A model-flying club that runs evening courses on flight control needs a radio-controlled tricopter whose three rotors all lean. Students should see it pass from hover to forward flight while its body stays level. They build it from a kit, set it up indoors on a stand, then fly it outdoors. They have hand tools, a drill press and small workshop machines, and will repair it themselves.

The craft stands on its stand for adjustment, takes off from it and is set back on it. For run-ups the stand may be screwed to a wooden bench. Away from the stand, the craft lands on flat ground. A steering command must turn it without also rolling it. Kits may lie in a hot car.

The club already holds the motors and propellers, and its chargers serve three-cell, 11.1 V packs. The motors are 35 mm across and weigh 102 g. Each has a 5 mm shaft and four M3 holes in its base, in pairs 19 and 25 mm apart. With a 280 mm propeller, one gives 12 N at 25 A.

| Subject | Target or limit |
|---|---|
| Volume | 20 a year |
| Payload, hung beneath | 150 g, up to 15 mm thick, also when landed |
| Flying mass without payload | at most 1.65 kg |
| Full thrust, with payload | at least twice the weight |
| Hover, with payload | at least 5 minutes |
| Lean of all three rotors | at least 30° aft to 40° forward |
| Hover to 40° forward | within 0.3 s |
| Front rotors, on the stand | can point straight ahead |
| Circle swept about the stand, any lean | at most 1.2 m |
| Run-up on the bench | all three rotors together at full thrust, any steering |
| Storage | 60 °C, pack removed |

---

**What the brief means in newtons**

I plan for 1.45 kg flying and 1.60 kg with payload, which weighs 15.7 N. Three motors give 36 N. Level flight at 45° of lean asks 15.7 / cos 45° = 22 N, so thrust is sufficient. The body stays level with about 7.7 N from each front rotor and 6.7 from the tail, if its centre of mass lies over the mast at the arms' height; to be tested in flight. The hard parts are the joints, the tail and the run-up.

**Design decisions**

1. **A Y of sticks, not a T.** A T-frame with one cross beam would need fewer joints. But one front rotor at full thrust and the other idle would twist its single boom with 12 N × 334 mm = 4.0 N m. In a 12 mm square stick that is 4,000 / (0.208 × 12³) = 11 MPa of shear, and spruce splits along the grain near 7. In a Y each front arm mostly bends.
   - The arms are 12 mm square spruce. A 300 mm one weighs about 19 g; a 12 × 1 mm square aluminium tube would weigh 36 g.
   - The worst section is the tail arm's outer frame bolt, 319 mm from the rotor. At full thrust and 45° of yaw, 8.5 N acts both upward and sideways, 2.7 N m each way. With the 3.2 mm hole taken out, that gives 12.8 + 9.6, about 22 MPa. Spruce bears about 60.

2. **Elbows set the tilt shafts square to the flight.** Shafts along the slanted arms would need no elbows, but their forward pull would point 30° sideways, so the two would push against each other with half that force. Two-piece elbows turn each front arm into a short stub across the craft.

3. **Steering comes from the tail.** Leaning the front rotors in opposite directions would save an axis. At 45° of lean, though, that changes lift as much as forward pull, so every turn would also roll the craft. The tail rotor therefore leans sideways, ±45°. This takes a fourth servo.

4. **The thrust passes through the front tilt shaft.** The servo then holds only the head's weight in steady flight, about 0.05 N m with the rotor's axis level. A midi servo gives 0.27 N m continuously.
   - The 4 mm shaft runs in two 4 × 9 × 4 bearings, 20 mm between centres. Thrust bends it with 12 N × 25 mm = 0.30 N m. A fast tilt adds the propeller's gyroscopic moment: 0.014 kg × 0.28² / 12 × 838 rad/s × 8.7 rad/s = 0.67 N m on average; with two blades it pulses to twice that. Together they make up to about 260 MPa at the outer bearing, so the shaft is hardened stainless 420, ground to slide through the bearings.
   - A servo in line with the shaft would be simplest, and the tail's yaw uses one. In front its case would end 93 mm from the rotor's axis, and the elbow begins at 92. It lies behind the stub instead and drives through equal 22 mm levers and a ball-linked rod. The levers stand upright at 26° of tilt, near the middle of the range from 35° aft to 90° forward.

5. **The tail unit leans as a whole.** A cradle carries the yaw shaft, its servo and the rotor on a cross hinge. A hinge on the thrust line would unload the servo, but its yoke would have to clear the 40 mm motor seat through the whole yaw. I set the hinge 58 mm from the rotor's axis and accept 12 N × 58 mm = 0.70 N m. A standard-size servo of 2.0 N m stall, 1.0 lasting, works it.
   - At 60° forward the blade tip would be 3 mm above the arm. The limit of 45° leaves about 40 mm. Forward flight therefore uses 45° at most, and the front rotors go on to 90° only on the stand.

6. **A metal cross under each motor.** The motor's screws enter from below, so they are fitted first, in a countersunk 2.66 mm aluminium cross. Its four ends then bolt through the printed seat on a 31 mm square.

7. **Supply.** Three motors at 25 A and 4 A for the servos' regulator make 79 A. A 3,300 mAh, 30C pack gives 99 A, and its 90 A plug is the main disconnect. Each motor has a 30 A controller. A 6 V, 8 A regulator covers all four servos stalled at once, 7 A.
   - Leads run along the arms under ties, with slack at each moving joint. A clip on each front seat holds the motor leads.

8. **The stand centres the craft and lets it go.** The mast ends in a square taper of 25° a side, steeper than the friction angle of ABS, so the craft lifts off without binding. The tip finds its socket from about 9 mm aside. A 4 mm pin locks the craft for run-ups.
   - The arms stand 285 mm up, which leaves 145 mm under the front blades at 90°.
   - Full yaw, with the tail leaned fully aft, twists the mast with 8.5 N × 376 mm = 3.2 N m. One front rotor at full thrust straight ahead, the other idle, adds 4.0, and the propellers' own torque 0.3. These 7.5 N m make 21 MPa, and hard maple bears about 16. The mast is therefore a 12 mm square bar of aluminium 6061-T6, which yields near 160, though it weighs some 80 g more.
   - All three rotors pulling forward bend the mast, about the hub's top, with 24 N × 267 mm from the front and 12 N × 475 mm from the tail, 12 N m in all. A socket that ended with the hub would be 15 mm deep, and its ABS would be pressed with 6 × 12,000 / (12 × 15²) = 27 MPa. A 30 mm collar on the hub makes it 45 mm deep, which leaves 3 MPa.

9. **Legs for the ground.** Front legs hang from the tilting seats, 68 mm below the shafts, and a fixed leg reaches 52 mm below the tail arm's middle line. Nearly 20 mm remains under the strapped pack.

**Making**

- Printed ABS: 24 designs, among them frame plates, elbows, blocks, seats, levers, clamps and stand joints. Twenty kits a year do not justify moulds, and a broken piece can be reprinted singly. ABS keeps its shape at 60 °C. Stick sockets are 12.2 mm, and bearing seats are reamed.
- Sawn wood: arms, stubs and stand legs, which are also drilled in jigs.
- Turned: tilt shafts, then milled, hardened and ground; brass spacers and sleeves.
- Bar, rod and wire: aluminium mast and leg rods, sawn; stainless pushrods, threaded at both ends.
- Laser-cut: motor crosses, then countersunk.
- Sintered PA12: the canopy, one 0.9 mm shell.
- Circuit boards: one for distribution, one for flight control.
- Bought: motors and propellers (the club already holds these), servos, controllers, pack, receiver, bearings, ball links, screws, ties and ground pegs.

**Assembly and service**

1. Glue the stand with epoxy, the mast's ends roughened first.
2. Build each tilt unit on its stub: block, bearings, sleeve and cap, then shaft and seat, lever or coupler, servo, and motor.
3. Bolt the arms between the frame plates, with the battery tray.
4. Close the elbows round the front stubs. Slide servo mount, leg and fork onto the tail arm and screw on the tail servo. Then hang the tail unit on its shoulder screw and fit its pushrod.
5. Stack the boards and plug in every lead. Nothing is soldered on the craft, so a motor or servo can be changed at the field.
6. Set the travel limits, the tail's tilt speed and the halved yaw speed with the propellers off. Fit canopy and propellers last.

**Check against the brief**

| Target | Verdict |
|---|---|
| 20 a year | met; no piece needs a mould |
| Payload 150 g, 15 mm thick | met; nearly 20 mm under the pack, front rotors upright |
| Mass 1.65 kg | met by estimate, 1.45 kg; to be weighed |
| Thrust twice the weight | 36 / 15.7 = 2.3; to be tested |
| Hover 5 minutes | about 5.9 from 80% of the pack at an estimated 27 A; to be tested |
| 30° aft to 40° forward | met; 35° and 45° at the tail, which has the shorter range |
| 0.3 s to 40° | tail servo 375°/s unloaded, 0.11 s, but the gyroscopic moment would then peak at 1.0 N m on the yaw servo, which stalls at 0.54. The controller must hold the tail's tilt to 180°/s: 0.22 s and 0.48 N m; to be tested under thrust |
| Front rotors straight ahead | met, 90° |
| Circle 1.2 m | met, about 1.07 m |
| Full-thrust run-up | the mast bears it, 21 MPa of about 160 in twist and 12,000 / 288 = 42 of about 275 in bending, but its glued sockets, the leg joints and the lock are unproved; to be tested, stand screwed down |
| Steering without roll | the tail's side thrust acts 30 to 100 mm above the arms, so the front rotors must cancel some roll; to be tested in flight |
| 60 °C storage | ABS softens near 100 °C; creep under bolts and ties to be tested; the glue in the stand and the front legs must be a grade that stays hard above 60 °C |

Weak spots that stay open; the settings, pegs and joints named here must be proved before release:

- The tail servo is loaded whenever the craft flies. A fast yaw may briefly ask 1.2 N m in hover and about 2.0, its stall, at full thrust. The flight controller therefore halves the yaw servo's speed, which leaves 0.70 + 0.67 = 1.4 N m but slows the steering.
- The tilts have no brakes and hold only under power. Landed and switched off, the front legs rely on their 30 mm shoes and the servos' friction; if they fold in a test, the seats need a latch.
- The front legs lean with the rotors, so ground landings must be made in hover trim; the club has yet to be asked whether that suits its students.
- Standing loose, the stand bears idle only. At 42° of lean it may slide from about 1.35 N a rotor. Take-off asks about 5, so the kit holds three steel ground pegs, 3.5 × 200 mm with bent heads, for the feet's 4 mm screw holes; they aren't in the model yet. Outdoors the craft takes off only with them in, their grip in turf to be tested. For indoor adjustment the controller has a set-up mode that keeps the motors at idle.
- The mast is only as good as its glued sockets. Both must be tested at 7.5 N m of twist, and in bending: the lower one at 12 N m, the upper one, only 14 mm deep, at about 4. The legs' glued channels in the hub, open below, carry the lower one's loads, and the lock pin and taper the upper one's, so they are tested with them. Alone, the pin would press the head's ABS with 6 × 7,500 / (4 × 13.3²) = 64 MPa, more than it bears, so the taper must share the twist. Until all of these pass, the front rotors only idle when they point straight ahead.

design.py (build123d, millimetres) builds the pieces and their assembly, and ends with product, the parts list, where each made piece names the folder of its shop programs. Part 1 of 3:

FILE: design.py
"""Tilting-rotor tricopter on its test stand: x forward, z up, the origin on the floor under the mast."""
import math
from functools import cache

from build123d import *


# Sticks, fits and holes
STICK = 12
SOCKET = STICK + 0.2
LEAD_IN = 0.5
M3_CLEAR, M2_CLEAR = 3.4, 2.4
M3_SINK, M3_TRAP = 6.8, 5.7  # countersink, and a nut's trap across flats
M3_INSERT, M3_INSERT_L, M2_INSERT, M2_INSERT_L = 4, 4, 3, 5
PILOT = 2.3  # for 2.9 mm thread-forming screws
TIE_W, TIE_T, TIE_TAIL = 3.6, 1.2, 40  # the tail is what a tie needs beyond its loop
SLOT_W, SLOT_T = 4.4, 1.6
WALL = 1.8  # round the pockets that lighten the prints

# Stand
ARM_ANGLES = (60, -60, 180)
HUB_R, HUB_TIP, HUB_WAIST, HUB_H = 44, 26, 25, 18
LEG_Z, LEG_FROM, LEG_TO = 9, 10, 325
FOOT_L, FOOT_W, FOOT_H, FOOT_SEAT = 36, 28, 15, 27
MAST_FOOT = 3
HUB_COLLAR, HUB_COLLAR_H = 24, 30  # deepens the mast's socket, which a run-up bends
BENCH_HOLE, BENCH_HOLE_AT = 4, 12  # through leg and foot, from the leg's end: above idle the stand is screwed to the bench or pegged to the ground
# The mast's head is a square taper, steeper than ABS's angle of friction, so that the craft lifts off without binding; heights from the arms' middle
CONE_ANGLE, CONE_W, CONE_Z, CONE_PLAY = 25, 26, -13, 0.3
CONE_H = STICK / 2 - CONE_Z
MAST_TOP, MAST_SLEEVE, MAST_BOSS = -5, 14, 32
LOCK_D, LOCK_L = 4, 38  # the pin that keeps the craft on the mast in a run-up

# Centre frame; its heights count from the arms' middle
LEVEL = 285
FORK_X = 25  # where the front arms' lines meet
PLATE_T, GRIP_GAP = 3, 0.4
BRANCH_W, TAIL_BRANCH, FRONT_BRANCH = 18, 46, 58
FRONT_ROOT, FRONT_BOLTS = 12, (23, 48)
TAIL_ROOT, TAIL_BOLTS = 12, (22, 39)
FRAME_TOP = STICK / 2 + PLATE_T
BATTERY_X, BATTERY = 43, (36, 106, 28)
STRAP_W, STRAP_T, TRAY_L, TRAY_WEB, PAD_T = 20, 1.2, 100, 1.6, 2

# Boards and deck under the canopy
STACK_X, STACK_PITCH, BOARD_T = 30.5, 45, 1.6
POST_LOW, POST_MID, POST_HIGH, POST_STUD, POST_SINK = 12, 18, 20, 8, 1
POWER_Z = FRAME_TOP + POST_LOW
DECK_Z = POWER_Z + BOARD_T + POST_MID
DECK_TOP = DECK_Z + PLATE_T
FLIGHT_Z = DECK_TOP - POST_SINK + POST_HIGH
BOARD_W, BOARD_R, FLIGHT_NOSE = 54, 4, 9
DECK_REAR, DECK_NOSE, NOSE_W = -14, 122, 24
DECK_WINDOW = (70, 18, 24)  # middle, length, width
NOSE_X = 104  # middle of the regulator
ESC, REGULATOR, RECEIVER, ALARM = (45, 24, 10), (40, 24, 9), (40, 22, 12), (34, 12, 10)
RECEIVER_Y, ALARM_Y = 0, 32
XT90, XT90_POLES, XT90_PIN, XT90_AT = (24.6, 20.8, 10.3), 10.9, 3.8, (-15, 7.5)  # socket: length from its pins, width, height; place on the distribution board
XT30, XT30_POLES, XT30_PIN, XT30_NOSE = (8, 10, 5.2), 5, 1.9, 6
XT90_END, XT30_END = 36, 20  # from the socket's pins to the end of its plug
OUTLETS = {"left": (-3, 19, 90), "right": (-3, -19, -90), "tail": (-19, -11.2, 180), "regulator": (19, 0, 0)}  # XT30 sockets: x, y, the way they face
HEADER_X, HEADER_ROWS, HEADER_PITCH, PLUG_TOP = -19, 4.5, 2.54, 16.5  # three-pin headers on the flight board
CHANNELS = ("left rotor", "left tilt", "tail rotor", "tail yaw", "tail tilt", "receiver", "right tilt", "right rotor")
HEADERS = {name: (HEADER_X, ((len(CHANNELS) - 1) / 2 - k) * HEADER_ROWS) for k, name in enumerate(CHANNELS)}
SUPPLY_AT, SUPPLY_POLES = (29, 5), 3.96  # the 6 V plug on the flight board
MOTOR_PLUG, MOTOR_PLUG_AT = (20, 14, 5.6), 3  # a mated MR30 pair, and its middle from the elbow's corner

# Canopy: x, bottom, top, half width, fullness
CANOPY_ROWS = [
    (-48, 8, 122, 38, 4), (-24, 7, 121, 38, 4), (0, 6, 118, 38, 3.9), (24, 5, 112, 38, 3.6), (48, 4, 104, 38, 3.1),
    (72, 3, 97, 37, 2.7), (96, 4, 90, 34, 2.4), (118, 9, 81, 29, 2.2), (136, 16, 70, 23, 2.1), (150, 24, 59, 16, 2),
    (160, 31, 49, 9, 2), (166, 37, 41, 2, 2)]
CANOPY_EDGE = [(68, 130), (60, 98), (33, 86), (0, 100), (-43, 106), (-38, 74), (-2, 39), (41, 29), (62, 12), (68, -8)]
CANOPY_T, CANOPY_EDGE_R, CANOPY_HOLE = 0.9, 8, 6
CANOPY_SCREWS = ((-8, 88), (18, 47))  # x, z
MOUNT_HALF, MOUNT_T, MOUNT_FEET, GROMMET_L = 35.5, 6, 22, 4

# Tilt unit: x along the shaft from the rotor's axis inward, z from the stub toward the shaft
TILT = 42  # all three rotors lean forward by this
SHAFT_D, SHAFT_FROM, SHAFT_TO = 4, -14, 56
PIN_D, SEAT_PIN, PIN_LEAD_IN, PUNCH_D = 1.5, -11, 0.3, 3
FLAT, SEAT_FLAT, D_PLAY = 1.5, 12, 0.1  # the shaft's flats: from its axis, length at the seat's end, play in a printed bore
BEARING_D, BEARING_W, RING_D, LIP_D = 9, 4, 5.6, 6.6  # 684
BEARING_SEAT, JOURNAL = BEARING_D - 0.03, SHAFT_D - 0.01  # the outer rings are pressed in; the shaft, g6, slides through the inner ones
FLANGE_D, FLANGE_T = 10.3, 1  # F684 in the tail fork
SPACER_ROOM, SPACER_L = 3, 2.8
DISTANCE_L, DISTANCE_WAY = 15.8, 6.1  # the sleeve between a block's inner rings, and the bore that keeps it in line for the shaft
SEAT, SEAT_R, SEAT_CORE, SEAT_HOLES = 40, 4, 12, 31
SEAT_TOP, SEAT_TRAP = SEAT_CORE / 2 + PLATE_T, 1.4
SEAT_WINDOW = 18  # in the plates, under the motor
CLIP_W, CLIP_T, CLIP_BORE, CLIP_REACH = 6, 1, 5.8, 9.5  # P-clip for a front motor's leads
STUB_DROP, STUB_FROM, FRONT_STUB_L, TAIL_STUB_L = 19, 23, 96, 63
BLOCK_X, BLOCK_L, CAP_L = 21, 22, 6
BLOCK_W, BLOCK_TOP, BLOCK_BOTTOM = 28, 9, 37
CAP_X = BLOCK_X + BLOCK_L
TONGUE_W, TONGUE_L, TONGUE_TOP = 12, 13, 5.8
BLOCK_BOLTS, BLOCK_SINK = ((36, -9.4), (38, -STUB_DROP)), 3
BLOCK_POCKETS = ((9.4, -1, 5.4, 9.6), (7, -31.8, 9.4, 6.4))  # middle, width, height
CAP_POCKETS = ((10.1, -11, 4.2, 28), (0, -31, 22, 8))
BLOCK_TIE, STUB_TIE = 28, 67
LEVER_X, LEVER_T, LEVER_R, LEVER_HUB, LEVER_TIP = 50, 5, 22, 14, 7
TILT_AFT, FRONT_TILT, TAIL_TILT, YAW = 35, 90, 45, 45  # the ends of the ranges, from upright
LEVER_LEAN, LEVER_BOW = 16, 2.5  # the levers stand upright near the middle of the tilt's range
BALL_L, BALL_D, LINK_NECK, LINK_L = 6, 4.8, 6, 14
ROD_D, ROD_THREAD, ROD_END = 2, 11, LINK_NECK + 1
ROD_X = LEVER_X + LEVER_T + BALL_L / 2
CRANK_T, HORN_D, HORN_T, HORN_TOP, HORN_HOLES = 5, 16, 3, 6, 11
MIDI = (32.5, 17.2, 28, 8.5)  # servo case: length, width, depth, output from its end
STANDARD = (40.5, 20, 36, 10)
LUG_Z, LUG_T, LUG_HOLES = -10.4, 2.5, (48, 10)
SERVO_X = ROD_X + BALL_L / 2 + CRANK_T + HORN_TOP
SERVO_GAP = STUB_DROP - MIDI[3]  # from the stub's middle to the case
FRONT_ROD = STUB_DROP + SERVO_GAP + MIDI[0] - MIDI[3]
CLAMP_X, CLAMP_L, CLAMP_END, CLAMP_TOP, CLAMP_BOTTOM = 83, 18, 14, 13, 56
CLAMP_FACE = MIDI[1] / 2 + PLATE_T
SERVO_MIDDLE = -SERVO_GAP - MIDI[0] / 2
ROD_SEAT, LEG_ROD_D, LEG_ROD_X, LEG_ROD_PITCH, LEG_DROP = 5, 4, 11, 18, 68
SHOE = (10, 30, 8)

# Motor, cross plate and propeller; heights count from the motor's base
CROSS_T, CROSS_W, CROSS_HUB, CROSS_BORE = 2.66, 9, 12, 8
MOTOR_HOLES = (19, 25)
MOTOR_D, MOTOR_BASE, MOTOR_RING, MOTOR_H, MOTOR_BOSS, MOTOR_SHAFT = 35, 7, 28, 36, 40.5, 5
STATOR_D, STATOR_FROM, STATOR_TO, TUBE_D, TUBE_TOP = 28.6, 10, 26, 13, 27
COLLAR_Z, PROP_Z, PROP_HUB, PROP_BORE, PROP_PITCH = 43.5, 49.5, 9, 8, 140
BLADE = [(6, 11, 5.6), (21, 17, 4.2), (36, 23, 3.3), (51, 26, 2.8), (66, 25, 2.5), (81, 22, 2.2), (96, 19, 1.9), (111, 15, 1.5), (126, 11, 1.2), (140, 5, 0.8)]  # radius, chord, thickness
MOTOR_Z = SEAT_TOP + CROSS_T

# Front arms and elbows
FRONT_X, FRONT_Y = 175, 334  # middle of the left seat
ELBOW_REACH = (FRONT_X - STUB_DROP - FORK_X) / math.cos(math.radians(ARM_ANGLES[0]))
ELBOW_Y = ELBOW_REACH * math.sin(math.radians(ARM_ANGLES[0]))
ELBOW_H, ELBOW_W, ELBOW_SLEEVE, ELBOW_MOUTH, ELBOW_POCKET = 12, 22, 57, 15, 4
ELBOW_LOBE = [(23, ELBOW_MOUTH), (29, -6), (28, -28), (2, -33)]
ELBOW_HOLLOWS = ([(8, 13), (21.5, 13), (27, -6), (27, -10), (8, -10)], [(26.5, -20), (26, -26.5), (1, -31), (-7, -27), (-4, -23), (-15, -16), (-14, -14), (12, -14), (12, -20)])
ELBOW_RELIEFS = (((26, 35), (45, 54)), ((-10, -3), (7, 12)))  # over the arm and the stub, from and to
ARM_END, ARM_BOLT, STUB_BOLT, LOBE_BOLT = 24, 40, 2, (17, -15)  # from the elbow's corner
ESC_AT, ESC_TIE = 45, 51
FRONT_TIES, TAIL_TIES, LEG_TIE = (115, 160), (-85, -160), -258

# Tail
HINGE_X, HINGE_Z = -300, 22
PIVOT = (58, -50)  # the tail hinge in its tilt unit
TAIL_END = -312
FORK_L, FORK_W, FORK_GAP, FORK_BOTTOM, FORK_FLOOR = 30, 36, 24, 11, 9
FORK_BOLTS = (-301, -291)
HINGE_SHOULDER, HINGE_THREAD = 35, 7  # shoulder screw, 4 mm with an M3 end
BEARING_GAP = HINGE_SHOULDER + 0.2 - 2 * (BEARING_W + SPACER_L)  # the nut clamps spacers, inner rings and cradle before it meets the shoulder
CRADLE_X, CRADLE_L, CRADLE_CORE, HOOP_TOP, HOOP_T = CAP_X + CAP_L, 19, 10, 25, 4
LUG_W, CRADLE_POCKETS = 16, ((0, 12, 10, 13), (2.5, 19, 17, 7.5))  # middle, width, height
COUPLER_L, COUPLER_D = 9, 18
TAIL_SERVO_X = LEVER_X + COUPLER_L + HORN_TOP
TAIL_CLAMP_X = CRADLE_X + CRADLE_L + CLAMP_L / 2
TAIL_ROD, TAIL_ROD_Y, TAIL_LEAN = 80, -20, 5  # the levers stand upright at this tilt
CRANK_X = HINGE_X + TAIL_ROD
CASE_Y = TAIL_ROD_Y + BALL_L / 2 + CRANK_T + HORN_TOP
MOUNT_X = CRANK_X - STANDARD[3] + STANDARD[0] / 2
MOUNT_L, MOUNT_BOLTS, SLEEVE = 56, (-16, 16), 20
MOUNT_FAR, MOUNT_TIE_Y = 12, 9.6
SKID_X, SKID_L, SKID_W, SKID_DROP, SKID_TOE, SKID_STRUT, SKID_WINDOW = -262, 26, 10, 52, (-14, -2), 5, 14
MOUNT_BED, SLEEVE_GRIP = HINGE_Z - STANDARD[1] / 2, 19
SLEEVE_BOLTS = [*(MOUNT_X + x for x in MOUNT_BOLTS), SKID_X]
SLEEVE_FLOOR = SLEEVE / 2 - SLEEVE_GRIP
TAIL_ESC_Z, TAIL_PLUG_X = -1.6, -259  # the tail's controller on the mount's far side, and its motor plug on the leg's

CUT = Mode.SUBTRACT
UP = (Align.CENTER, Align.CENTER, Align.MIN)
DOWN = (Align.CENTER, Align.CENTER, Align.MAX)


def polar(radius, angle):
    return Vector(radius * math.cos(math.radians(angle)), radius * math.sin(math.radians(angle)))


def at(origin, z=(0, 0, 1), x=None):
    return Location(Plane(origin, x_dir=x, z_dir=z))


def bore(d, mouth, along, depth, lead_in=0):
    """A round hole in the open part, from its mouth inward."""
    with Locations(at(mouth, along)):
        Cylinder(d / 2, depth, align=UP, mode=CUT)
        if lead_in:
            Cone(d / 2 + lead_in, d / 2, lead_in, align=UP, mode=CUT)


def countersink(mouth, along, depth):
    bore(M3_CLEAR, mouth, along, depth, (M3_SINK - M3_CLEAR) / 2)


def socket(mouth, along, depth, side, size=SOCKET):
    """A square socket for a stick, with a flared mouth."""
    plane = Plane(mouth, x_dir=side, z_dir=along)
    with Locations(plane):
        Box(size, size, depth, align=UP, mode=CUT)
    with BuildSketch(plane) as flare:
        Rectangle(size + 2 * LEAD_IN, size + 2 * LEAD_IN)
    extrude(flare.sketch, LEAD_IN, taper=45, mode=CUT)


def nut_trap(mouth, along, depth, side=None):
    """A hexagonal pocket that traps an M3 nut or takes a screw's head."""
    with BuildSketch(Plane(mouth, x_dir=side, z_dir=along)) as trap:
        RegularPolygon(M3_TRAP / 2, 6, major_radius=False)
    extrude(trap.sketch, depth, mode=CUT)


def flatted_bore(mouth, along, toward, depth, lead_in=0):
    """A D-shaped hole for a shaft's end; its flat lies toward that side."""
    plane, sections = Plane(mouth, x_dir=toward, z_dir=along), []
    for grow, inward in ((D_PLAY / 2, lead_in), (D_PLAY / 2 + lead_in, 0)):
        with BuildSketch(plane.offset(inward)) as section:
            Circle(SHAFT_D / 2 + grow)
            with Locations((FLAT + grow, 0)):
                Rectangle(SHAFT_D, 2 * SHAFT_D, align=(Align.MIN, Align.CENTER), mode=CUT)
        sections.append(section.sketch)
    extrude(sections[0], depth - lead_in, mode=CUT)
    if lead_in:
        loft(sections, ruled=True, mode=CUT)


def pin_hole(middle, along, length):
    """A cross hole for a spring pin, with a lead-in at both mouths."""
    for way in (Vector(along), -Vector(along)):
        mouth = Vector(middle) - way * length / 2
        bore(PIN_D, mouth, way, length / 2, PIN_LEAD_IN)
        bore(PIN_D + 2 * PIN_LEAD_IN, mouth, -way, 1)


def pocket(plane, spots, wide, high, depth, radius=1.5):
    """Rounded pockets that lighten a print, along the plane's normal."""
    with BuildSketch(plane) as section:
        with Locations(*spots):
            RectangleRounded(wide, high, radius)
    extrude(section.sketch, depth, mode=CUT)


def outline(points, plane=Plane.XY, radius=0):
    """A sketch through corner points, rounded if a radius is given."""
    turn = sum(a[0] * b[1] - a[1] * b[0] for a, b in zip(map(tuple, points), map(tuple, [*points[1:], points[0]])))
    with BuildSketch(plane) as sketch:
        Polygon(*(points if turn > 0 else points[::-1]), align=None)
        if radius:
            fillet(sketch.vertices(), radius)
    return sketch.sketch


def turned(points):
    """Revolves a half section of (radius, height) points about z in the open part."""
    revolve(outline(points, Plane.XZ), Axis.Z)


# ---------------------------------------------------------------- sticks
FRONT_ARM_L = ELBOW_REACH - ARM_END - FRONT_ROOT
STICKS = {  # length, upright holes, cross holes
    "front arm": (FRONT_ARM_L, [r - FRONT_ROOT for r in (*FRONT_BOLTS, ELBOW_REACH - ARM_BOLT)], []),
    "tail arm": (-TAIL_END - TAIL_ROOT, [r - TAIL_ROOT for r in TAIL_BOLTS] + [-x - TAIL_ROOT for x in SLEEVE_BOLTS], [-x - TAIL_ROOT for x in FORK_BOLTS]),
    "front stub": (FRONT_STUB_L, [], [x - STUB_FROM for x in (BLOCK_BOLTS[1][0], FRONT_Y - ELBOW_Y - STUB_BOLT)]),
    "tail stub": (TAIL_STUB_L, [], [x - STUB_FROM for x in (BLOCK_BOLTS[1][0], PIVOT[0])]),
    "stand leg": (LEG_TO - LEG_FROM, [LEG_TO - LEG_FROM - BENCH_HOLE_AT], []),
    "mast": (LEVEL + MAST_TOP - MAST_FOOT, [], [])}
STICK_HOLE = 3.2


def stick_hole(kind):
    return BENCH_HOLE if kind == "stand leg" else STICK_HOLE


def stick(kind):
    length, upright, across = STICKS[kind]
    with BuildPart() as part:
        with BuildSketch(Plane.YZ):
            Rectangle(STICK, STICK)
        extrude(amount=length)
        for x in upright:
            bore(stick_hole(kind), (x, 0, STICK / 2), (0, 0, -1), STICK)
        for x in across:
            bore(stick_hole(kind), (x, STICK / 2, 0), (0, -1, 0), STICK)
    return part.part


def make_front_arm():
    return stick("front arm")


def make_tail_arm():
    return stick("tail arm")


def make_front_stub():
    return stick("front stub")


def make_tail_stub():
    return stick("tail stub")


def make_stand_leg():
    return stick("stand leg")


def make_mast():
    return stick("mast")


# ---------------------------------------------------------------- stand
def make_stand_hub():
    with BuildPart() as part:
        with BuildSketch() as section:
            with BuildLine():
                for a in ARM_ANGLES:
                    tip, next_tip = polar(HUB_R, a), polar(HUB_R, a + 120)
                    Line(tip - polar(HUB_TIP / 2, a + 90), tip + polar(HUB_TIP / 2, a + 90))
                    ThreePointArc(tip + polar(HUB_TIP / 2, a + 90), polar(HUB_WAIST, a + 60), next_tip - polar(HUB_TIP / 2, a + 210))
            make_face()
        extrude(amount=HUB_H)
        fillet(part.edges().filter_by(Axis.Z), 2)
        with BuildSketch():  # ribbed underside
            offset(section.sketch, -WALL, kind=Kind.INTERSECTION)
            with PolarLocations(0, len(ARM_ANGLES), start_angle=ARM_ANGLES[0]):
                Rectangle(HUB_R, SOCKET + 2 * WALL, align=(Align.MIN, Align.CENTER), mode=CUT)
            Rectangle(HUB_COLLAR, HUB_COLLAR, mode=CUT)
        extrude(amount=HUB_H - WALL, mode=CUT)
        for a in ARM_ANGLES:
            for z in (LEG_Z + (STICK - SOCKET) / 2, 0):  # channels, open below
                socket(polar(HUB_R, a) + (0, 0, z), polar(-1, a), HUB_R - LEG_FROM, (0, 0, 1))
        with BuildSketch(Plane.XY.offset(HUB_H)):
            RectangleRounded(HUB_COLLAR, HUB_COLLAR, 2)
        extrude(amount=HUB_COLLAR_H)
        socket((0, 0, HUB_H + HUB_COLLAR_H), (0, 0, -1), HUB_H + HUB_COLLAR_H - MAST_FOOT, (1, 0, 0))
    return part.part


def make_stand_foot():
    """An open channel on the leg's end, with a notched toe."""
    with BuildPart() as part:
        with BuildSketch():
            with Locations((FOOT_L / 2 - FOOT_SEAT, 0)):
                RectangleRounded(FOOT_L, FOOT_W, 2)
            with Locations((FOOT_L - FOOT_SEAT + 3, 0)):
                Circle(STICK / 2 + 1, mode=CUT)
        extrude(amount=FOOT_H)
        with BuildSketch():  # hollow cheeks
            with Locations([(FOOT_L / 2 - FOOT_SEAT, s * (FOOT_W + SOCKET) / 4) for s in (1, -1)]):
                RectangleRounded(FOOT_L - 2 * WALL, (FOOT_W - SOCKET) / 2 - 2 * WALL, 1)
        extrude(amount=FOOT_H - WALL, mode=CUT)
        socket((-FOOT_SEAT, 0, LEG_Z + (SOCKET - STICK) / 2), (1, 0, 0), FOOT_SEAT, (0, 0, 1))
        bore(BENCH_HOLE, (-BENCH_HOLE_AT, 0, 0), (0, 0, 1), LEG_Z)
    return part.part


def mast_taper(high, level=0, play=0, mode=CUT):
    """The taper of the mast's head in the open part, whose origin lies at level."""
    with BuildSketch(Plane.XY.offset(CONE_Z - level)) as base:
        Rectangle(CONE_W - 2 * play, CONE_W - 2 * play)
    extrude(base.sketch, high, taper=CONE_ANGLE, mode=mode)


def make_mast_head():
    """Its tip finds the frame's socket from 9 mm aside, and carries the craft."""
    foot, rim = MAST_TOP - MAST_SLEEVE, CONE_W - 2 * CONE_PLAY
    with BuildPart() as part:
        mast_taper(CONE_H, play=CONE_PLAY, mode=Mode.ADD)
        with Locations((0, 0, CONE_Z)):
            Box(rim, rim, WALL, align=DOWN)
        with BuildSketch(Plane.XY.offset(foot)):
            RectangleRounded(SOCKET + 2 * WALL, SOCKET + 2 * WALL, 1.5)
        extrude(amount=CONE_Z - foot)
        chamfer(part.faces().sort_by(Axis.Z)[-1].edges(), 0.4)
        socket((0, 0, foot), (0, 0, 1), MAST_SLEEVE, (1, 0, 0))
        bore(LOCK_D + 0.3, (0, CONE_W / 2, 0), (0, -1, 0), CONE_W)
    return part.part


# ---------------------------------------------------------------- centre frame
FRONT_BOLT_SPOTS = [Vector(FORK_X, 0) + polar(r, a) for a in ARM_ANGLES[:2] for r in FRONT_BOLTS]
TAIL_BOLT_SPOTS = [Vector(-r, 0) for r in TAIL_BOLTS]
STACK_SPOTS = [Vector(x * STACK_PITCH / 2, y * STACK_PITCH / 2) for x in (-1, 1) for y in (-1, 1)]


PLATFORM_WINDOWS = ([(39, 0), (55, -18), (55, 18)], *([(15, s * 12), (19, s * 12), (26.5, s * 25), (15, s * 25)] for s in (1, -1)))


def branches(platform=False):
    """The Y that takes the arms, and the platform for the board stack."""
    with BuildSketch() as sketch:
        for angle, length in zip(ARM_ANGLES, (FRONT_BRANCH, FRONT_BRANCH, TAIL_BRANCH + FORK_X)):
            with Locations(Pos(FORK_X, 0) * Rot(0, 0, angle)):
                Rectangle(length, BRANCH_W, align=(Align.MIN, Align.CENTER))
        Circle(MAST_BOSS / 2)
        if platform:
            with Locations((STACK_X, 0)):
                Rectangle(STACK_PITCH + 12, STACK_PITCH + 12)
        fillet(sketch.vertices(), 1.5)
    return sketch.sketch


def make_upper_frame():
    """Its channels are shallower than the arms, so that the bolts squeeze them."""
    floor = -STICK / 2 + GRIP_GAP
    with BuildPart() as part:
        extrude(branches().moved(Pos(0, 0, floor)), FRAME_TOP - floor)
        extrude(branches(True).moved(Pos(0, 0, STICK / 2)), PLATE_T)
        with Locations([p + (STACK_X, 0, FRAME_TOP) for p in STACK_SPOTS]):
            Cylinder(4.5, POST_STUD, align=DOWN)
        low = Vector(0, 0, (STICK - SOCKET) / 2)
        for a in ARM_ANGLES[:2]:
            socket(low + (FORK_X, 0, 0) + polar(FRONT_BRANCH, a), polar(-1, a), FRONT_BRANCH - FRONT_ROOT, (0, 0, 1))
        socket(low + (-TAIL_BRANCH, 0, 0), (1, 0, 0), TAIL_BRANCH - TAIL_ROOT, (0, 0, 1))
        mast_taper(CONE_H)
        bore(LOCK_D + 0.2, (0, MAST_BOSS / 2, 0), (0, -1, 0), MAST_BOSS, 1)
        for window in PLATFORM_WINDOWS:
            extrude(outline(window, Plane.XY.offset(STICK / 2), 1.5), PLATE_T, mode=CUT)
        with BuildSketch(Plane.XY.offset(floor)):
            with Locations((FORK_X - 5, 0)):
                RectangleRounded(16, SOCKET, 2)  # pocket
        extrude(amount=STICK / 2 - floor, mode=CUT)
        for p in FRONT_BOLT_SPOTS + TAIL_BOLT_SPOTS:
            bore(M3_CLEAR, p + (0, 0, FRAME_TOP), (0, 0, -1), PLATE_T)
        for p in STACK_SPOTS:
            bore(M3_INSERT, p + (STACK_X, 0, FRAME_TOP), (0, 0, -1), POST_STUD)
    return part.part


def make_lower_plate():
    with BuildPart() as part:
        extrude(branches(), PLATE_T)
        edge = lambda r, side: Vector(FORK_X, 0) + polar(r, ARM_ANGLES[0]) + polar(BRANCH_W / 2, ARM_ANGLES[0] + side)
        web = [Vector(-TAIL_BOLTS[1], BRANCH_W / 2), Vector(0, MAST_BOSS / 2 + 4), edge(FRONT_BOLTS[1], 90), edge(FRONT_BOLTS[0] + 6, -90)]
        extrude(outline(web + [Vector(p.X, -p.Y) for p in web[::-1]]), PLATE_T)  # webs between the branches
        with BuildSketch():  # funnel for the mast's head
            RectangleRounded(CONE_W + 5, CONE_W + 5, 3)
        extrude(amount=CONE_Z + FRAME_TOP)
        mast_taper(CONE_H, -FRAME_TOP)
        for p in FRONT_BOLT_SPOTS:
            bore(M3_CLEAR, p, (0, 0, 1), PLATE_T)
        for p in TAIL_BOLT_SPOTS:
            countersink(p, (0, 0, 1), PLATE_T)
    return part.part


def make_battery_tray():
    with BuildPart() as part:
        with BuildSketch():
            RectangleRounded(BATTERY[0], TRAY_L, 5)
            with Locations([(-6.5, s * 36.5) for s in (1, -1)]):
                RectangleRounded(15, 19, 3, mode=CUT)  # windows
        extrude(amount=PLATE_T)
        with Locations((0, 0, TRAY_WEB)):
            Box(BATTERY[0], STRAP_W + 2, PLATE_T, align=UP, mode=CUT)  # way for the strap
        for p in FRONT_BOLT_SPOTS:
            countersink(p - (BATTERY_X, 0, 0), (0, 0, 1), PLATE_T)
    return part.part


def make_deck():
    """Carries receiver and regulator."""
    ear_x, ear_z = CANOPY_SCREWS[1]
    half, shoulder = BOARD_W / 2 + 1, STACK_X + BOARD_W / 2 + 2
    side = [(DECK_REAR, half), (shoulder, half), (NOSE_X - 20, NOSE_W / 2), (DECK_NOSE, NOSE_W / 2)]
    with BuildPart() as part:
        extrude(outline(side + [(x, -y) for x, y in side[::-1]], radius=4), PLATE_T)
        for s in (1, -1):
            with Locations((ear_x, s * (MOUNT_HALF - 5.5), 0)):
                Box(9, 11, ear_z - DECK_Z + 4, align=UP)
            bore(PILOT, (ear_x, s * MOUNT_HALF, ear_z - DECK_Z), (0, -s, 0), 11)
        with BuildSketch():
            with Locations((DECK_WINDOW[0], 0)):
                RectangleRounded(*DECK_WINDOW[1:], 3)
            with Locations((DECK_REAR + 12, 0)):
                RectangleRounded(17, 32, 3)
            with Locations((STACK_X, RECEIVER_Y)):
                RectangleRounded(RECEIVER[0] - 12, RECEIVER[1] - 6, 3)
            with Locations([(STACK_X + 4, s * 19) for s in (1, -1)]):
                RectangleRounded(20, 10, 3)
            with Locations((NOSE_X - 1, 0)):
                RectangleRounded(REGULATOR[0] - 10, NOSE_W - 10, 3)
            with Locations([p + (STACK_X, 0, 0) for p in STACK_SPOTS], *[(CANOPY_SCREWS[0][0], s * MOUNT_FEET) for s in (1, -1)]):
                Circle(M3_CLEAR / 2)
        extrude(amount=PLATE_T, mode=CUT)
        for p in STACK_SPOTS:
            bore(7, p + (STACK_X, 0, PLATE_T), (0, 0, -1), POST_SINK)
    return part.part


def make_canopy_mount():
    """An arch on the deck whose horns take the canopy's upper screws."""
    rise = CANOPY_SCREWS[0][1] - DECK_TOP
    side = [(MOUNT_FEET - 4, 0), (MOUNT_FEET + 4, 0), (MOUNT_FEET + 4, rise - 9), (MOUNT_FEET + 9, rise - 4), (MOUNT_HALF, rise - 4), (MOUNT_HALF, rise + 4)]
    arch = [(4 - MOUNT_FEET, rise - 9), (9 - MOUNT_FEET, rise - 2), (MOUNT_FEET - 9, rise - 2), (MOUNT_FEET - 4, rise - 9)]
    with BuildPart() as part:
        extrude(outline(side + [(-y, z) for y, z in side[::-1]] + arch, Plane.YZ), MOUNT_T / 2, both=True)
        for s in (1, -1):
            bore(PILOT, (0, s * MOUNT_HALF, rise), (0, -s, 0), 11)
            bore(PILOT, (0, s * MOUNT_FEET, 0), (0, 0, 1), 9)
    return part.part


def board(nose):
    with BuildPart() as part:
        with BuildSketch():
            with Locations((nose / 2, 0)):
                RectangleRounded(BOARD_W + nose, BOARD_W, BOARD_R)
            with Locations(STACK_SPOTS):
                Circle(3.2 / 2, mode=CUT)  # M3 on the 45 mm flight-board square
        extrude(amount=BOARD_T)
    return part.part


def make_power_board():
    with BuildPart() as part:
        add(board(0))
        for s in (1, -1):
            bore(XT90_PIN, (XT90_AT[0], XT90_AT[1] + s * XT90_POLES / 2, 0), (0, 0, 1), BOARD_T)
            for x, y, way in OUTLETS.values():
                bore(XT30_PIN, Vector(x, y) + polar(s * XT30_POLES / 2, way + 90), (0, 0, 1), BOARD_T)
    return part.part


def make_flight_board():
    with BuildPart() as part:
        add(board(FLIGHT_NOSE))
        for s in (1, -1):
            bore(1.7, (SUPPLY_AT[0], SUPPLY_AT[1] + s * SUPPLY_POLES / 2, 0), (0, 0, 1), BOARD_T)
    return part.part


def canopy_body(wall=0):
    """The canopy as a solid; with a wall, the room inside it."""
    sections = []
    for k, (x, bottom, top, half, full) in enumerate(CANOPY_ROWS):
        a, b = CANOPY_ROWS[max(k - 1, 0)], CANOPY_ROWS[min(k + 1, len(CANOPY_ROWS) - 1)]
        low, high, side = (wall * math.hypot(1, (b[i] - a[i]) / (b[0] - a[0])) for i in (1, 2, 3))
        x -= wall if k in (0, len(CANOPY_ROWS) - 1) else 0
        middle, rise, width = (bottom + low + top - high) / 2, (top - high - bottom - low) / 2, half - side
        points = []
        for step in range(24):
            c, s = -math.cos(math.pi * step / 12), math.sin(math.pi * step / 12)
            r = (abs(c) ** full + abs(s) ** full) ** (-1 / full)
            points.append((x, width * r * s, middle + rise * r * c))
        sections.append(Wire([Edge.make_spline([Vector(p) for p in points], periodic=True, parameters=list(range(25)))]))
    return Solid.make_loft(sections)


def canopy_side(past=180):
    """What stays of the shell, seen from the side."""
    with BuildSketch(Plane.XZ) as sketch:
        with BuildLine():
            FilletPolyline(*CANOPY_EDGE, radius=CANOPY_EDGE_R)
            Polyline(CANOPY_EDGE[-1], (past, CANOPY_EDGE[-1][1]), (past, CANOPY_EDGE[0][1]), CANOPY_EDGE[0])
        make_face()
        with Locations(*CANOPY_SCREWS):
            Circle(CANOPY_HOLE / 2, mode=CUT)
    return sketch.sketch


def make_canopy():
    """One seamless shell, open behind its middle."""
    with BuildPart() as part:
        add(canopy_body())
        add(canopy_body(CANOPY_T), mode=CUT)
        extrude(canopy_side(), 50, both=True, mode=Mode.INTERSECT)
    return part.part


def mirrored(shape, plane):
    with BuildPart() as part:
        add(shape.mirror(plane))
    return part.part


# ---------------------------------------------------------------- elbows
INWARD = polar(-1, ARM_ANGLES[0])
ELBOW_BOLTS = [INWARD * ARM_BOLT, Vector(0, STUB_BOLT), Vector(LOBE_BOLT)]


@cache
def make_elbow_a():
    """Upper half on the left arm, lower half on the right: turns the slanted arm into a stub across the craft."""
    across = polar(ELBOW_W / 2, ARM_ANGLES[0] - 90)
    sleeve = [INWARD * ELBOW_SLEEVE + across, INWARD * ELBOW_SLEEVE - across, -across, Vector(-across.X, ELBOW_MOUTH)]
    high = Vector(0, 0, (STICK - SOCKET) / 2)
    stub_in = ELBOW_MOUTH + STUB_FROM + FRONT_STUB_L + ELBOW_Y - FRONT_Y
    with BuildPart() as part:
        extrude(outline([Vector(p) for p in ELBOW_LOBE] + sleeve, Plane.XY.offset(GRIP_GAP / 2), 2.5), ELBOW_H - GRIP_GAP / 2)
        chamfer(part.faces().sort_by(Axis.Z)[-1].edges(), 1)
        for hollow in ELBOW_HOLLOWS:
            extrude(outline(hollow, radius=1), ELBOW_H - WALL, mode=CUT)
        with Locations(LOBE_BOLT):
            Cylinder(4, GRIP_GAP, align=UP)  # the halves meet here, so that this bolt clamps through solid
        socket(INWARD * ELBOW_SLEEVE + high, -INWARD, ELBOW_SLEEVE - ARM_END, (0, 0, 1))
        socket(high + (0, ELBOW_MOUTH, 0), (0, -1, 0), stub_in, (0, 0, 1))
        for way, spans in zip((INWARD, Vector(0, 1)), ELBOW_RELIEFS):
            for start, end in spans:
                pocket(Plane((0, 0, 0), x_dir=way, z_dir=(0, 0, 1)), [((start + end) / 2, 0)], end - start, SOCKET - 2 * WALL, ELBOW_H - WALL)
        with BuildSketch(Plane.XY.offset(ELBOW_H)):
            with Locations(ELBOW_BOLTS):
                RegularPolygon(2.9, 6, major_radius=False)  # takes a screw head or traps a nut
        extrude(amount=-ELBOW_POCKET, mode=CUT)
        with Locations([p + (0, 0, ELBOW_H) for p in ELBOW_BOLTS]):
            Hole(M3_CLEAR / 2)
    return part.part


def make_elbow_b():
    return mirrored(make_elbow_a(), Plane.XZ)


# ---------------------------------------------------------------- tilt unit
def block_section():
    with BuildSketch() as sketch:
        with Locations((0, BLOCK_TOP)):
            Rectangle(BLOCK_W, BLOCK_TOP + BLOCK_BOTTOM, align=(Align.CENTER, Align.MAX))
        fillet(sketch.vertices().group_by(Axis.Y)[-1], 7)
        fillet(sketch.vertices().group_by(Axis.Y)[0], 5)
    return sketch.sketch


def make_hinge_block():
    """Holds the outer bearing and grips the stub; z runs inward along the shaft."""
    with BuildPart() as part:
        extrude(block_section(), BLOCK_L)
        chamfer(part.faces().sort_by(Axis.Z)[0].edges(), 0.6)
        with BuildSketch(Plane.XY.offset(WALL)):  # pockets under the cap
            for y, z, wide, high in BLOCK_POCKETS:
                with Locations((y, z), (-y, z)):
                    RectangleRounded(wide, high, 2.4)
        extrude(amount=BLOCK_L, mode=CUT)
        bore(BEARING_SEAT, (0, 0, 0), (0, 0, 1), SEAT / 2 + SPACER_ROOM + BEARING_W - BLOCK_X, LEAD_IN)
        bore(DISTANCE_WAY, (0, 0, BLOCK_L), (0, 0, -1), BLOCK_L, 0.3)
        socket((0, -STUB_DROP, BLOCK_L), (0, 0, -1), BLOCK_L, (1, 0, 0))
        with Locations((0, 0.1 - TONGUE_TOP, BLOCK_L)):
            Box(TONGUE_W + 0.2, STUB_DROP - TONGUE_TOP, TONGUE_L + 0.4, align=(Align.CENTER, Align.MAX, Align.MAX), mode=CUT)
        with Locations((0, -STUB_DROP, 0)):
            Box(1, BLOCK_BOTTOM, BLOCK_L, align=(Align.CENTER, Align.MAX, Align.MIN), mode=CUT)  # slit that bolt and tie draw shut
        with Locations([(0, -STUB_DROP + s * (STICK + SLOT_T) / 2, BLOCK_TIE - BLOCK_X) for s in (1, -1)]):
            Box(BLOCK_W, SLOT_T, SLOT_W, mode=CUT)
        for x, z in BLOCK_BOLTS:
            bore(STICK_HOLE, (BLOCK_W / 2, z, x - BLOCK_X), (-1, 0, 0), BLOCK_W)
        x, z = BLOCK_BOLTS[1]
        for s in (1, -1):  # the stub's bolt lies sunk
            nut_trap((s * BLOCK_W / 2, z, x - BLOCK_X), (-s, 0, 0), BLOCK_SINK, (0, 1, 0))
    return part.part


def make_hinge_cap():
    """Traps the inner bearing against the block; the block's upper bolt passes through its tongue."""
    tongue_h = STUB_DROP - SOCKET / 2 - TONGUE_TOP
    with BuildPart() as part:
        extrude(block_section(), CAP_L)
        chamfer(part.faces().sort_by(Axis.Z)[-1].edges(), 0.6)
        for y, z, wide, high in CAP_POCKETS:
            pocket(Plane.XY, [(y, z), (-y, z)] if y else [(y, z)], wide, high, CAP_L - WALL)
        socket((0, -STUB_DROP, 0), (0, 0, 1), CAP_L, (1, 0, 0))
        with Locations((0, -TONGUE_TOP, LEAD_IN)):
            Box(TONGUE_W, tongue_h, TONGUE_L - 1 + LEAD_IN, align=(Align.CENTER, Align.MAX, Align.MAX))
        chamfer(part.faces().sort_by(Axis.Z)[0].edges(), LEAD_IN)
        bore(BEARING_SEAT, (0, 0, 0), (0, 0, 1), BEARING_W, LEAD_IN)
        bore(LIP_D, (0, 0, 0), (0, 0, 1), CAP_L)
        x, z = BLOCK_BOLTS[0]
        bore(STICK_HOLE, (TONGUE_W / 2, z, x - CAP_X), (-1, 0, 0), TONGUE_W)
    return part.part


LEVER_PIN = LEVER_X + LEVER_T / 2
SHAFT_L, SHAFT_CHAMFER = SHAFT_TO - SHAFT_FROM, 0.4
SHAFT_FLATS = ((0, SEAT_FLAT), (LEVER_X - SHAFT_FROM, SHAFT_L))  # from, to
SHAFT_PINS = ((SEAT_PIN - SHAFT_FROM, Vector(0, 1)), (LEVER_PIN - SHAFT_FROM, Vector(1, 0)))  # place, direction


def make_tilt_shaft():
    """Its flats clock seat and lever, and the inner flat's shoulder stops the lever, so that the pin holes meet."""
    with BuildPart() as part:
        Cylinder(JOURNAL / 2, SHAFT_L, align=UP)
        chamfer(part.edges().filter_by(GeomType.CIRCLE), SHAFT_CHAMFER)
        for start, end in SHAFT_FLATS:
            with Locations((0, FLAT, start)):
                Box(SHAFT_D, SHAFT_D, end - start, align=(Align.CENTER, Align.MIN, Align.MIN), mode=CUT)
        for z, way in SHAFT_PINS:
            bore(PIN_D, way * SHAFT_D + (0, 0, z), -way, 2 * SHAFT_D)
    return part.part


SPACER_BORE = SHAFT_D + 0.1


def make_shaft_spacer():
    """Bears on a bearing's inner ring only."""
    return ring(SPACER_BORE, RING_D, SPACER_L)


def make_distance_sleeve():
    """With the spacers it locates the sliding inner rings both ways."""
    return ring(SPACER_BORE, RING_D, DISTANCE_L)


SEAT_SPOTS = [Vector(x * SEAT_HOLES / 2, y * SEAT_HOLES / 2) for x in (-1, 1) for y in (-1, 1)]
LEG_SPOTS = [Vector(LEG_ROD_X, s * LEG_ROD_PITCH / 2) for s in (-1, 1)]
MOTOR_SPOTS = [polar(MOTOR_HOLES[k % 2] / 2, 45 + 90 * k) for k in range(4)]
LEG_SOCKET = LEG_ROD_D + 0.1
SEAT_BORE = SEAT / 2 - SHAFT_FROM - SEAT_FLAT


def seat_section():
    with BuildSketch() as sketch:
        RectangleRounded(SEAT, SEAT, SEAT_R)
        with Locations(SEAT_SPOTS):
            Circle(M3_CLEAR / 2, mode=CUT)
        with Locations(LEG_SPOTS):
            Circle(LEG_SOCKET / 2, mode=CUT)
    return sketch.sketch


def make_seat_spacer():
    with BuildPart() as part:
        extrude(seat_section(), SEAT_CORE / 2, both=True)
        with BuildSketch():
            with Locations([(-2.25, s * (SEAT / 2 - WALL + 4.5) / 2) for s in (1, -1)]):
                RectangleRounded(18.5, SEAT / 2 - WALL - 4.5, 2)  # windows between the plates
            with Locations([(WALL + 4.5 - SEAT / 2, s * 8) for s in (1, -1)]):
                RectangleRounded(9, 7, 2)
        extrude(amount=SEAT_CORE / 2, both=True, mode=CUT)
        bore(SHAFT_D, (SEAT / 2, 0, 0), (-1, 0, 0), SEAT_BORE, 0.3)
        with Locations(at((SEAT / 2 - SEAT_BORE, 0, 0), (-1, 0, 0))):
            Cone(SHAFT_D / 2, FLAT - 0.2, 1, align=UP, mode=CUT)
        flatted_bore((SEAT / 2 - SEAT_BORE, 0, 0), (-1, 0, 0), (0, 0, 1), SEAT / 2 - SEAT_BORE - SHAFT_FROM)  # the shaft stops on its floor
        pin_hole((SEAT_PIN, 0, 0), (0, 0, 1), SEAT_CORE)
    return part.part


def make_seat_plate():
    """Above and below the spacer; it shuts the shaft's pin in, and the lower one traps the nuts."""
    with BuildPart() as part:
        extrude(seat_section(), PLATE_T)
        bore(SEAT_WINDOW, (0, 0, 0), (0, 0, 1), PLATE_T)
        for p in SEAT_SPOTS:
            nut_trap(p + (0, 0, PLATE_T), (0, 0, -1), SEAT_TRAP, (1, 0, 0))
    return part.part


def cross_outline():
    with BuildSketch() as sketch:
        for angle in (45, -45):
            SlotCenterToCenter(SEAT_HOLES * math.sqrt(2), CROSS_W, rotation=angle)
        Circle(CROSS_HUB)
        fillet([v for v in sketch.vertices() if abs(Vector(v).length - CROSS_HUB) < 0.01], 4)
    return sketch.sketch


def make_cross_plate():
    """M3 pairs 19 and 25 apart for the motor's base, countersunk from below."""
    with BuildPart() as part:
        extrude(cross_outline(), CROSS_T)
        bore(CROSS_BORE, (0, 0, 0), (0, 0, 1), CROSS_T)
        for p in SEAT_SPOTS:
            bore(M3_CLEAR, p, (0, 0, 1), CROSS_T)
        for p in MOTOR_SPOTS:
            countersink(p, (0, 0, 1), CROSS_T)
    return part.part


def lever_section(hub, bow=0):
    slope = math.degrees(math.acos((hub - LEVER_TIP) / 2 / LEVER_R))
    tip = Vector(LEVER_R, 0)
    with BuildSketch() as sketch:
        with BuildLine():
            ThreePointArc(polar(hub / 2, slope), (-hub / 2, 0), polar(hub / 2, -slope))
            Line(polar(hub / 2, -slope), tip + polar(LEVER_TIP / 2, -slope))
            ThreePointArc(tip + polar(LEVER_TIP / 2, -slope), tip + (LEVER_TIP / 2, 0, 0), tip + polar(LEVER_TIP / 2, slope))
            back = tip + polar(LEVER_TIP / 2, slope), polar(hub / 2, slope)
            SagittaArc(*back, -bow) if bow else Line(*back)
        make_face()
        with Locations(tip):
            Circle(M2_INSERT / 2, mode=CUT)
    return sketch.sketch


LEVER_FLAT_WAY, LEVER_PIN_WAY = (polar(1, TILT - LEVER_LEAN + turn) for turn in (0, 90))


def make_tilt_lever():
    """Turned over, the same lever serves the other side."""
    with BuildPart() as part:
        extrude(lever_section(LEVER_HUB, LEVER_BOW), LEVER_T / 2, both=True)
        with BuildSketch():  # clears the stub at full aft tilt
            with Locations(Rot(0, 0, TILT + TILT_AFT - LEVER_LEAN - 90) * Pos(STUB_DROP, 0)):
                RectangleRounded(STICK + 1.6, STICK + 1.6, 1.5)
        extrude(amount=LEVER_T / 2, both=True, mode=CUT)
        for s in (1, -1):
            flatted_bore((0, 0, s * LEVER_T / 2), (0, 0, -s), LEVER_FLAT_WAY, LEVER_T / 2, 0.3)
        pin_hole((0, 0, 0), LEVER_PIN_WAY, LEVER_HUB)
    return part.part


HORN_SPOTS = [Vector(0, s * HORN_HOLES / 2) for s in (1, -1)]
HORN_SCREW_D = 5


def make_servo_lever():
    with BuildPart() as part:
        extrude(lever_section(HORN_D + 1), CRANK_T)
        bore(HORN_SCREW_D + 0.3, (0, 0, 0), (0, 0, 1), CRANK_T)  # centres on the horn's screw
        for p in HORN_SPOTS:
            bore(M2_CLEAR, p, (0, 0, 1), CRANK_T)
    return part.part


def make_yaw_coupler():
    """Joins the yaw servo's horn to the shaft."""
    with BuildPart() as part:
        Cylinder(COUPLER_D / 2, COUPLER_L, align=UP)
        flatted_bore((0, 0, COUPLER_L), (0, 0, -1), (0, 1, 0), COUPLER_L, 0.3)
        bore(HORN_SCREW_D + 0.3, (0, 0, 0), (0, 0, 1), 2)
        with Locations([p + (0, 0, COUPLER_L) for p in HORN_SPOTS]):
            CounterBoreHole(M2_CLEAR / 2, 2.2, COUPLER_L - CRANK_T)
        pin_hole((0, 0, COUPLER_L - LEVER_T / 2), (1, 0, 0), COUPLER_D)
    return part.part


def rod_length(centres):
    return centres - 2 * ROD_END


def pushrod(centres):
    with BuildPart() as part:
        Cylinder(ROD_D / 2, rod_length(centres), align=UP)
    return part.part


def make_front_pushrod():
    return pushrod(FRONT_ROD)


def make_tail_pushrod():
    return pushrod(TAIL_ROD)


def clamp_section():
    """Round the stub's middle: an arched head, a tapered tail, and the slots for the ties."""
    half, waist = CLAMP_L / 2, SERVO_MIDDLE
    with BuildSketch() as sketch:
        with BuildLine():
            ThreePointArc((half, CLAMP_TOP - 2), (0, CLAMP_TOP), (-half, CLAMP_TOP - 2))
            Polyline((-half, CLAMP_TOP - 2), (-half, waist), (-CLAMP_END / 2, -CLAMP_BOTTOM), (CLAMP_END / 2, -CLAMP_BOTTOM), (half, waist), (half, CLAMP_TOP - 2))
        make_face()
        fillet(sketch.vertices().group_by(Axis.Y)[0], 3)
        with Locations([(0, middle + s * (span + SLOT_T) / 2) for middle, span in ((0, STICK), (waist, MIDI[0])) for s in (1, -1)]):
            SlotCenterToCenter(TIE_W + 0.2, SLOT_T, mode=CUT)
        with Locations((0, 6 - CLAMP_BOTTOM)):
            Rectangle(7, 3, mode=CUT)
    return sketch.sketch


def make_servo_clamp():
    """Channels for stub and servo; it stands short of its cover, so that the ties squeeze both."""
    with BuildPart() as part:
        extrude(clamp_section().moved(Pos(0, 0, -CLAMP_FACE)), CLAMP_FACE + MIDI[1] / 2 - GRIP_GAP)
        with Locations((0, 0, -STICK / 2)):
            Box(CLAMP_L, SOCKET, MIDI[1], align=UP, mode=CUT)
        with Locations((0, SERVO_MIDDLE, -MIDI[1] / 2)):
            Box(CLAMP_L, MIDI[0] + 0.2, MIDI[1], align=UP, mode=CUT)
        pocket(Plane.XY.offset(WALL - CLAMP_FACE), [(0, 5.8 - CLAMP_BOTTOM)], CLAMP_END - 2 * WALL, 8, 2 * CLAMP_FACE)
    return part.part


def make_clamp_cover():
    with BuildPart() as part:
        extrude(clamp_section().moved(Pos(0, 0, MIDI[1] / 2)), PLATE_T)
        with Locations((0, 0, STICK / 2)):
            Box(CLAMP_L, STICK - 0.4, (MIDI[1] - STICK) / 2, align=UP)  # presses on the stub
    return part.part


LEG_ROD_L = LEG_DROP - (SHOE[2] - ROD_SEAT) + SEAT_CORE / 2


def make_leg_rod():
    with BuildPart() as part:
        Cylinder(LEG_ROD_D / 2, LEG_ROD_L, align=UP)
    return part.part


def make_leg_shoe():
    with BuildPart() as part:
        with BuildSketch():
            RectangleRounded(*SHOE[:2], 4)
        extrude(amount=SHOE[2])
        chamfer(part.faces().sort_by(Axis.Z)[0].edges(), 1.5)
        for p in LEG_SPOTS:
            bore(LEG_SOCKET, (0, p.Y, SHOE[2]), (0, 0, -1), ROD_SEAT, LEAD_IN)
    return part.part


# ---------------------------------------------------------------- tail
def make_tail_fork():
    """Round the hinge's foot on the arm's middle line; its shoulders clear the cradle at both ends of the tilt."""
    half, boss, sunk = FORK_L / 2, (FORK_GAP - BEARING_GAP) / 2, (FORK_W - BEARING_GAP) / 2 - BEARING_W + FLANGE_T
    side = [(-half, -FORK_BOTTOM), (half, -FORK_BOTTOM), (half, HINGE_Z), (half - 8, HINGE_Z + 9), (7 - half, HINGE_Z + 9), (-half, HINGE_Z + 2)]
    with BuildPart() as part:
        extrude(outline(side, Plane.XZ, 2), FORK_W / 2, both=True)
        with Locations((0, 0, FORK_FLOOR)):
            Box(FORK_L, FORK_GAP, HINGE_Z + 9, align=UP, mode=CUT)
        socket((half, 0, 0), (-1, 0, 0), HINGE_X + half - TAIL_END, (0, 0, 1))
        for s in (1, -1):  # the bearings go in from outside, up to their flanges
            with Locations(at((0, s * FORK_GAP / 2, HINGE_Z), (0, -s, 0))):
                Cone(8, 8 - boss, boss, align=UP)
            bore(BEARING_SEAT, (0, s * (FORK_W / 2 - sunk), HINGE_Z), (0, -s, 0), BEARING_W, 0.3)
            bore(FLANGE_D + 0.4, (0, s * FORK_W / 2, HINGE_Z), (0, -s, 0), sunk)
        for x in FORK_BOLTS:
            bore(M3_CLEAR, (x - HINGE_X, FORK_W / 2, 0), (0, -1, 0), FORK_W)
            for s in (1, -1):
                bore(9, (x - HINGE_X, s * FORK_W / 2, 0), (0, -s, 0), (FORK_W - SLEEVE) / 2)
    return part.part


CRADLE_BALL = Vector(-LEVER_R * math.sin(math.radians(TAIL_LEAN)), TAIL_ROD_Y + BALL_L / 2, LEVER_R * math.cos(math.radians(TAIL_LEAN)))

def make_tail_cradle():
    """Round the tail hinge: grips the stub, and arches over the yaw coupler."""
    back, front, shaft_z = CRADLE_X - PIVOT[0], CRADLE_X + CRADLE_L - PIVOT[0], -PIVOT[1]
    floor, deck, top, stub_z = shaft_z - BLOCK_BOTTOM, shaft_z - CRADLE_CORE, shaft_z + HOOP_TOP, shaft_z - STUB_DROP
    cheek = [(back, floor), (front, floor), (front, deck + 3), (back + 9, shaft_z + 4), (back + 7, top), (back, top)]
    lug = [(back, floor), (back, -4), (back + 5, -9), (front - 6, -9), (front, -3), (front, floor)]
    boss = (BEARING_GAP - LUG_W) / 2
    with BuildPart() as part:
        extrude(outline(cheek, Plane.XZ), BLOCK_W / 2, both=True)
        chamfer(part.edges().filter_by(Axis.X).group_by(Axis.Z)[-1], HOOP_T)
        extrude(outline(lug, Plane.XZ), LUG_W / 2, both=True)
        with BuildSketch(Plane.YZ):
            with Locations((0, (deck + top - HOOP_T) / 2)):
                RectangleRounded(BLOCK_W - 2 * HOOP_T, top - HOOP_T - deck, 3)
        extrude(amount=CRADLE_L, both=True, mode=CUT)
        with Locations((back, CRADLE_BALL.Y, CRADLE_BALL.Z)):
            Box(CRADLE_BALL.X - back + 4, -CRADLE_BALL.Y, 8, align=(Align.MIN, Align.MIN, Align.CENTER))
        socket((back, 0, stub_z), (1, 0, 0), CRADLE_L, (0, 0, 1))
        for s in (1, -1):  # bosses that bear on the inner rings only
            with Locations(at((0, s * LUG_W / 2, 0), (0, s, 0))):
                Cone(RING_D / 2 + boss, RING_D / 2, boss, align=UP)
        for s in (1, -1):
            bore(SHAFT_D, (0, s * BEARING_GAP / 2, 0), (0, -s, 0), BEARING_GAP / 2, 0.2)
        for y, z, wide, high in CRADLE_POCKETS:
            pocket(Plane.YZ.offset(back + WALL), [(y, z)], wide, high, CRADLE_L)
        bore(M3_CLEAR, (0, BLOCK_W / 2, stub_z), (0, -1, 0), BLOCK_W)
        for s in (1, -1):
            nut_trap((0, s * BLOCK_W / 2, stub_z), (0, -s, 0), BLOCK_SINK, (0, 0, 1))
        bore(M2_INSERT, CRADLE_BALL, (0, 1, 0), M2_INSERT_L + 2)
        bore(PUNCH_D, (LEVER_PIN - PIVOT[0], BLOCK_W / 2, shaft_z), (0, -1, 0), BLOCK_W)  # the coupler's pin is driven in and out through here, backed from the other side
    return part.part


LUG_SPOTS = [(x * LUG_HOLES[0] / 2, z * LUG_HOLES[1] / 2) for x in (-1, 1) for z in (-1, 1)]


def make_servo_mount():
    """A sleeve on the tail arm with two posts for a standard servo's lugs, holes 48 x 10; the tail's controller is tied to its far side."""
    post_y, sink = CASE_Y - LUG_Z, MOUNT_BED - SLEEVE / 2
    with BuildPart() as part:
        with Locations((0, -SLEEVE / 2, MOUNT_BED)):
            Box(MOUNT_L, SLEEVE / 2 + MOUNT_FAR, MOUNT_BED - SLEEVE_FLOOR, align=(Align.CENTER, Align.MIN, Align.MAX))
        chamfer(part.edges().filter_by(Axis.X).group_by(Axis.Z)[0], 2)
        with BuildSketch(Plane.XZ.offset(-post_y)) as posts:
            with Locations((0, HINGE_Z)):
                Rectangle(MOUNT_L, STANDARD[1])
                chamfer(posts.vertices().group_by(Axis.Y)[-1], 2)
                Rectangle(STANDARD[0] + 0.5, STANDARD[1], mode=CUT)
        extrude(amount=post_y - MOUNT_FAR)
        socket((-MOUNT_L / 2, 0, 0), (1, 0, 0), MOUNT_L, (0, 0, 1))
        for x, z in LUG_SPOTS:
            bore(PILOT, (x, post_y, HINGE_Z + z), (0, 1, 0), MOUNT_FAR - post_y)
        for x in MOUNT_BOLTS:
            bore(M3_SINK, (x, 0, MOUNT_BED), (0, 0, -1), sink)
            countersink((x, 0, SLEEVE / 2), (0, 0, -1), SLEEVE_GRIP)
        with Locations((0, MOUNT_TIE_Y, TAIL_ESC_Z + ESC[1] / 2)):  # way for the controller's tie
            Box(SLOT_W, SLOT_T, 2 * SLEEVE, align=(Align.CENTER, Align.MAX, Align.CENTER), mode=CUT)
            Box(SLOT_W, MOUNT_FAR - MOUNT_TIE_Y, sink, align=(Align.CENTER, Align.MIN, Align.MIN), mode=CUT)
        far = Plane.XZ.offset(-MOUNT_FAR)
        pocket(far, [(s * 14.5, 0) for s in (1, -1)], 20, STICK - 1, MOUNT_FAR)  # windows that air the controller
        pocket(Plane.XY.offset(STICK / 2), [(s * 7.5, 0) for s in (1, -1)], 6.5, STICK - 1, MOUNT_BED)  # windows under the servo
    return part.part


def make_tail_leg():
    """Two struts that meet in a toe, under a sleeve on the tail arm."""
    half, root = SKID_L / 2, -SLEEVE / 2
    with BuildPart() as part:
        Box(SKID_L, SLEEVE, SLEEVE)
        chamfer(part.edges().filter_by(Axis.X), 1.5)
        extrude(outline([(-half, root), (SKID_TOE[0] + 2, -SKID_DROP), (SKID_TOE[1] + 2, -SKID_DROP), (half, root)], Plane.XZ), SKID_W / 2, both=True)
        window = [(SKID_STRUT - half, -SKID_WINDOW), (sum(SKID_TOE) / 2 + 2.5, 8 - SKID_DROP), (half - SKID_STRUT - 1, -SKID_WINDOW)]
        extrude(outline(window, Plane.XZ, 0.8), SKID_W / 2, both=True, mode=CUT)
        with Locations((0, 0, SLEEVE_FLOOR)):
            Box(M3_TRAP, SLEEVE, SKID_WINDOW + SLEEVE_FLOOR, align=DOWN, mode=CUT)  # traps the nut
        socket((-half, 0, 0), (1, 0, 0), SKID_L, (0, 0, 1))
        countersink((0, 0, SLEEVE / 2), (0, 0, -1), SLEEVE_GRIP)
    return part.part


# ---------------------------------------------------------------- bought: motor, adapter, propeller
MOTOR_BEARING = (11, 4)
MOTOR_LEAD_Z = 4


def grub_screw(mouth, along, sunk):
    """The socket end of an M3 set screw, sunk in the open part."""
    bore(3, mouth, along, sunk)
    with BuildSketch(Plane(mouth, z_dir=along)) as key:
        RegularPolygon(0.75, 6, major_radius=False)
    extrude(key.sketch, sunk + 1, mode=CUT)


def make_motor_base():
    r = MOTOR_D / 2
    with BuildPart() as part:
        turned([(4, 0), (r - 2, 0), (r - 0.3, MOTOR_BASE - 2), (r - 0.3, MOTOR_BASE), (r - 1.8, MOTOR_BASE), (r - 3, 4), (TUBE_D / 2, 4), (TUBE_D / 2, TUBE_TOP), (4, TUBE_TOP)])
        for z, way in ((0, 1), (TUBE_TOP, -1)):
            bore(MOTOR_BEARING[0], (0, 0, z), (0, 0, way), MOTOR_BEARING[1])
        with PolarLocations(r - 3.5, 3, start_angle=90, angular_range=270):
            Cylinder(3.2, MOTOR_BASE - 2, align=UP, mode=CUT)  # vents
        with Locations((r - 2, 0, MOTOR_LEAD_Z)):
            Box(6, 8.6, 3, mode=CUT)  # way for the leads
        for p in MOTOR_SPOTS:
            bore(3, p, (0, 0, 1), 4)
        grub_screw(polar(r, 200) + (0, 0, 3), polar(-1, 200), 1.6)
    return part.part
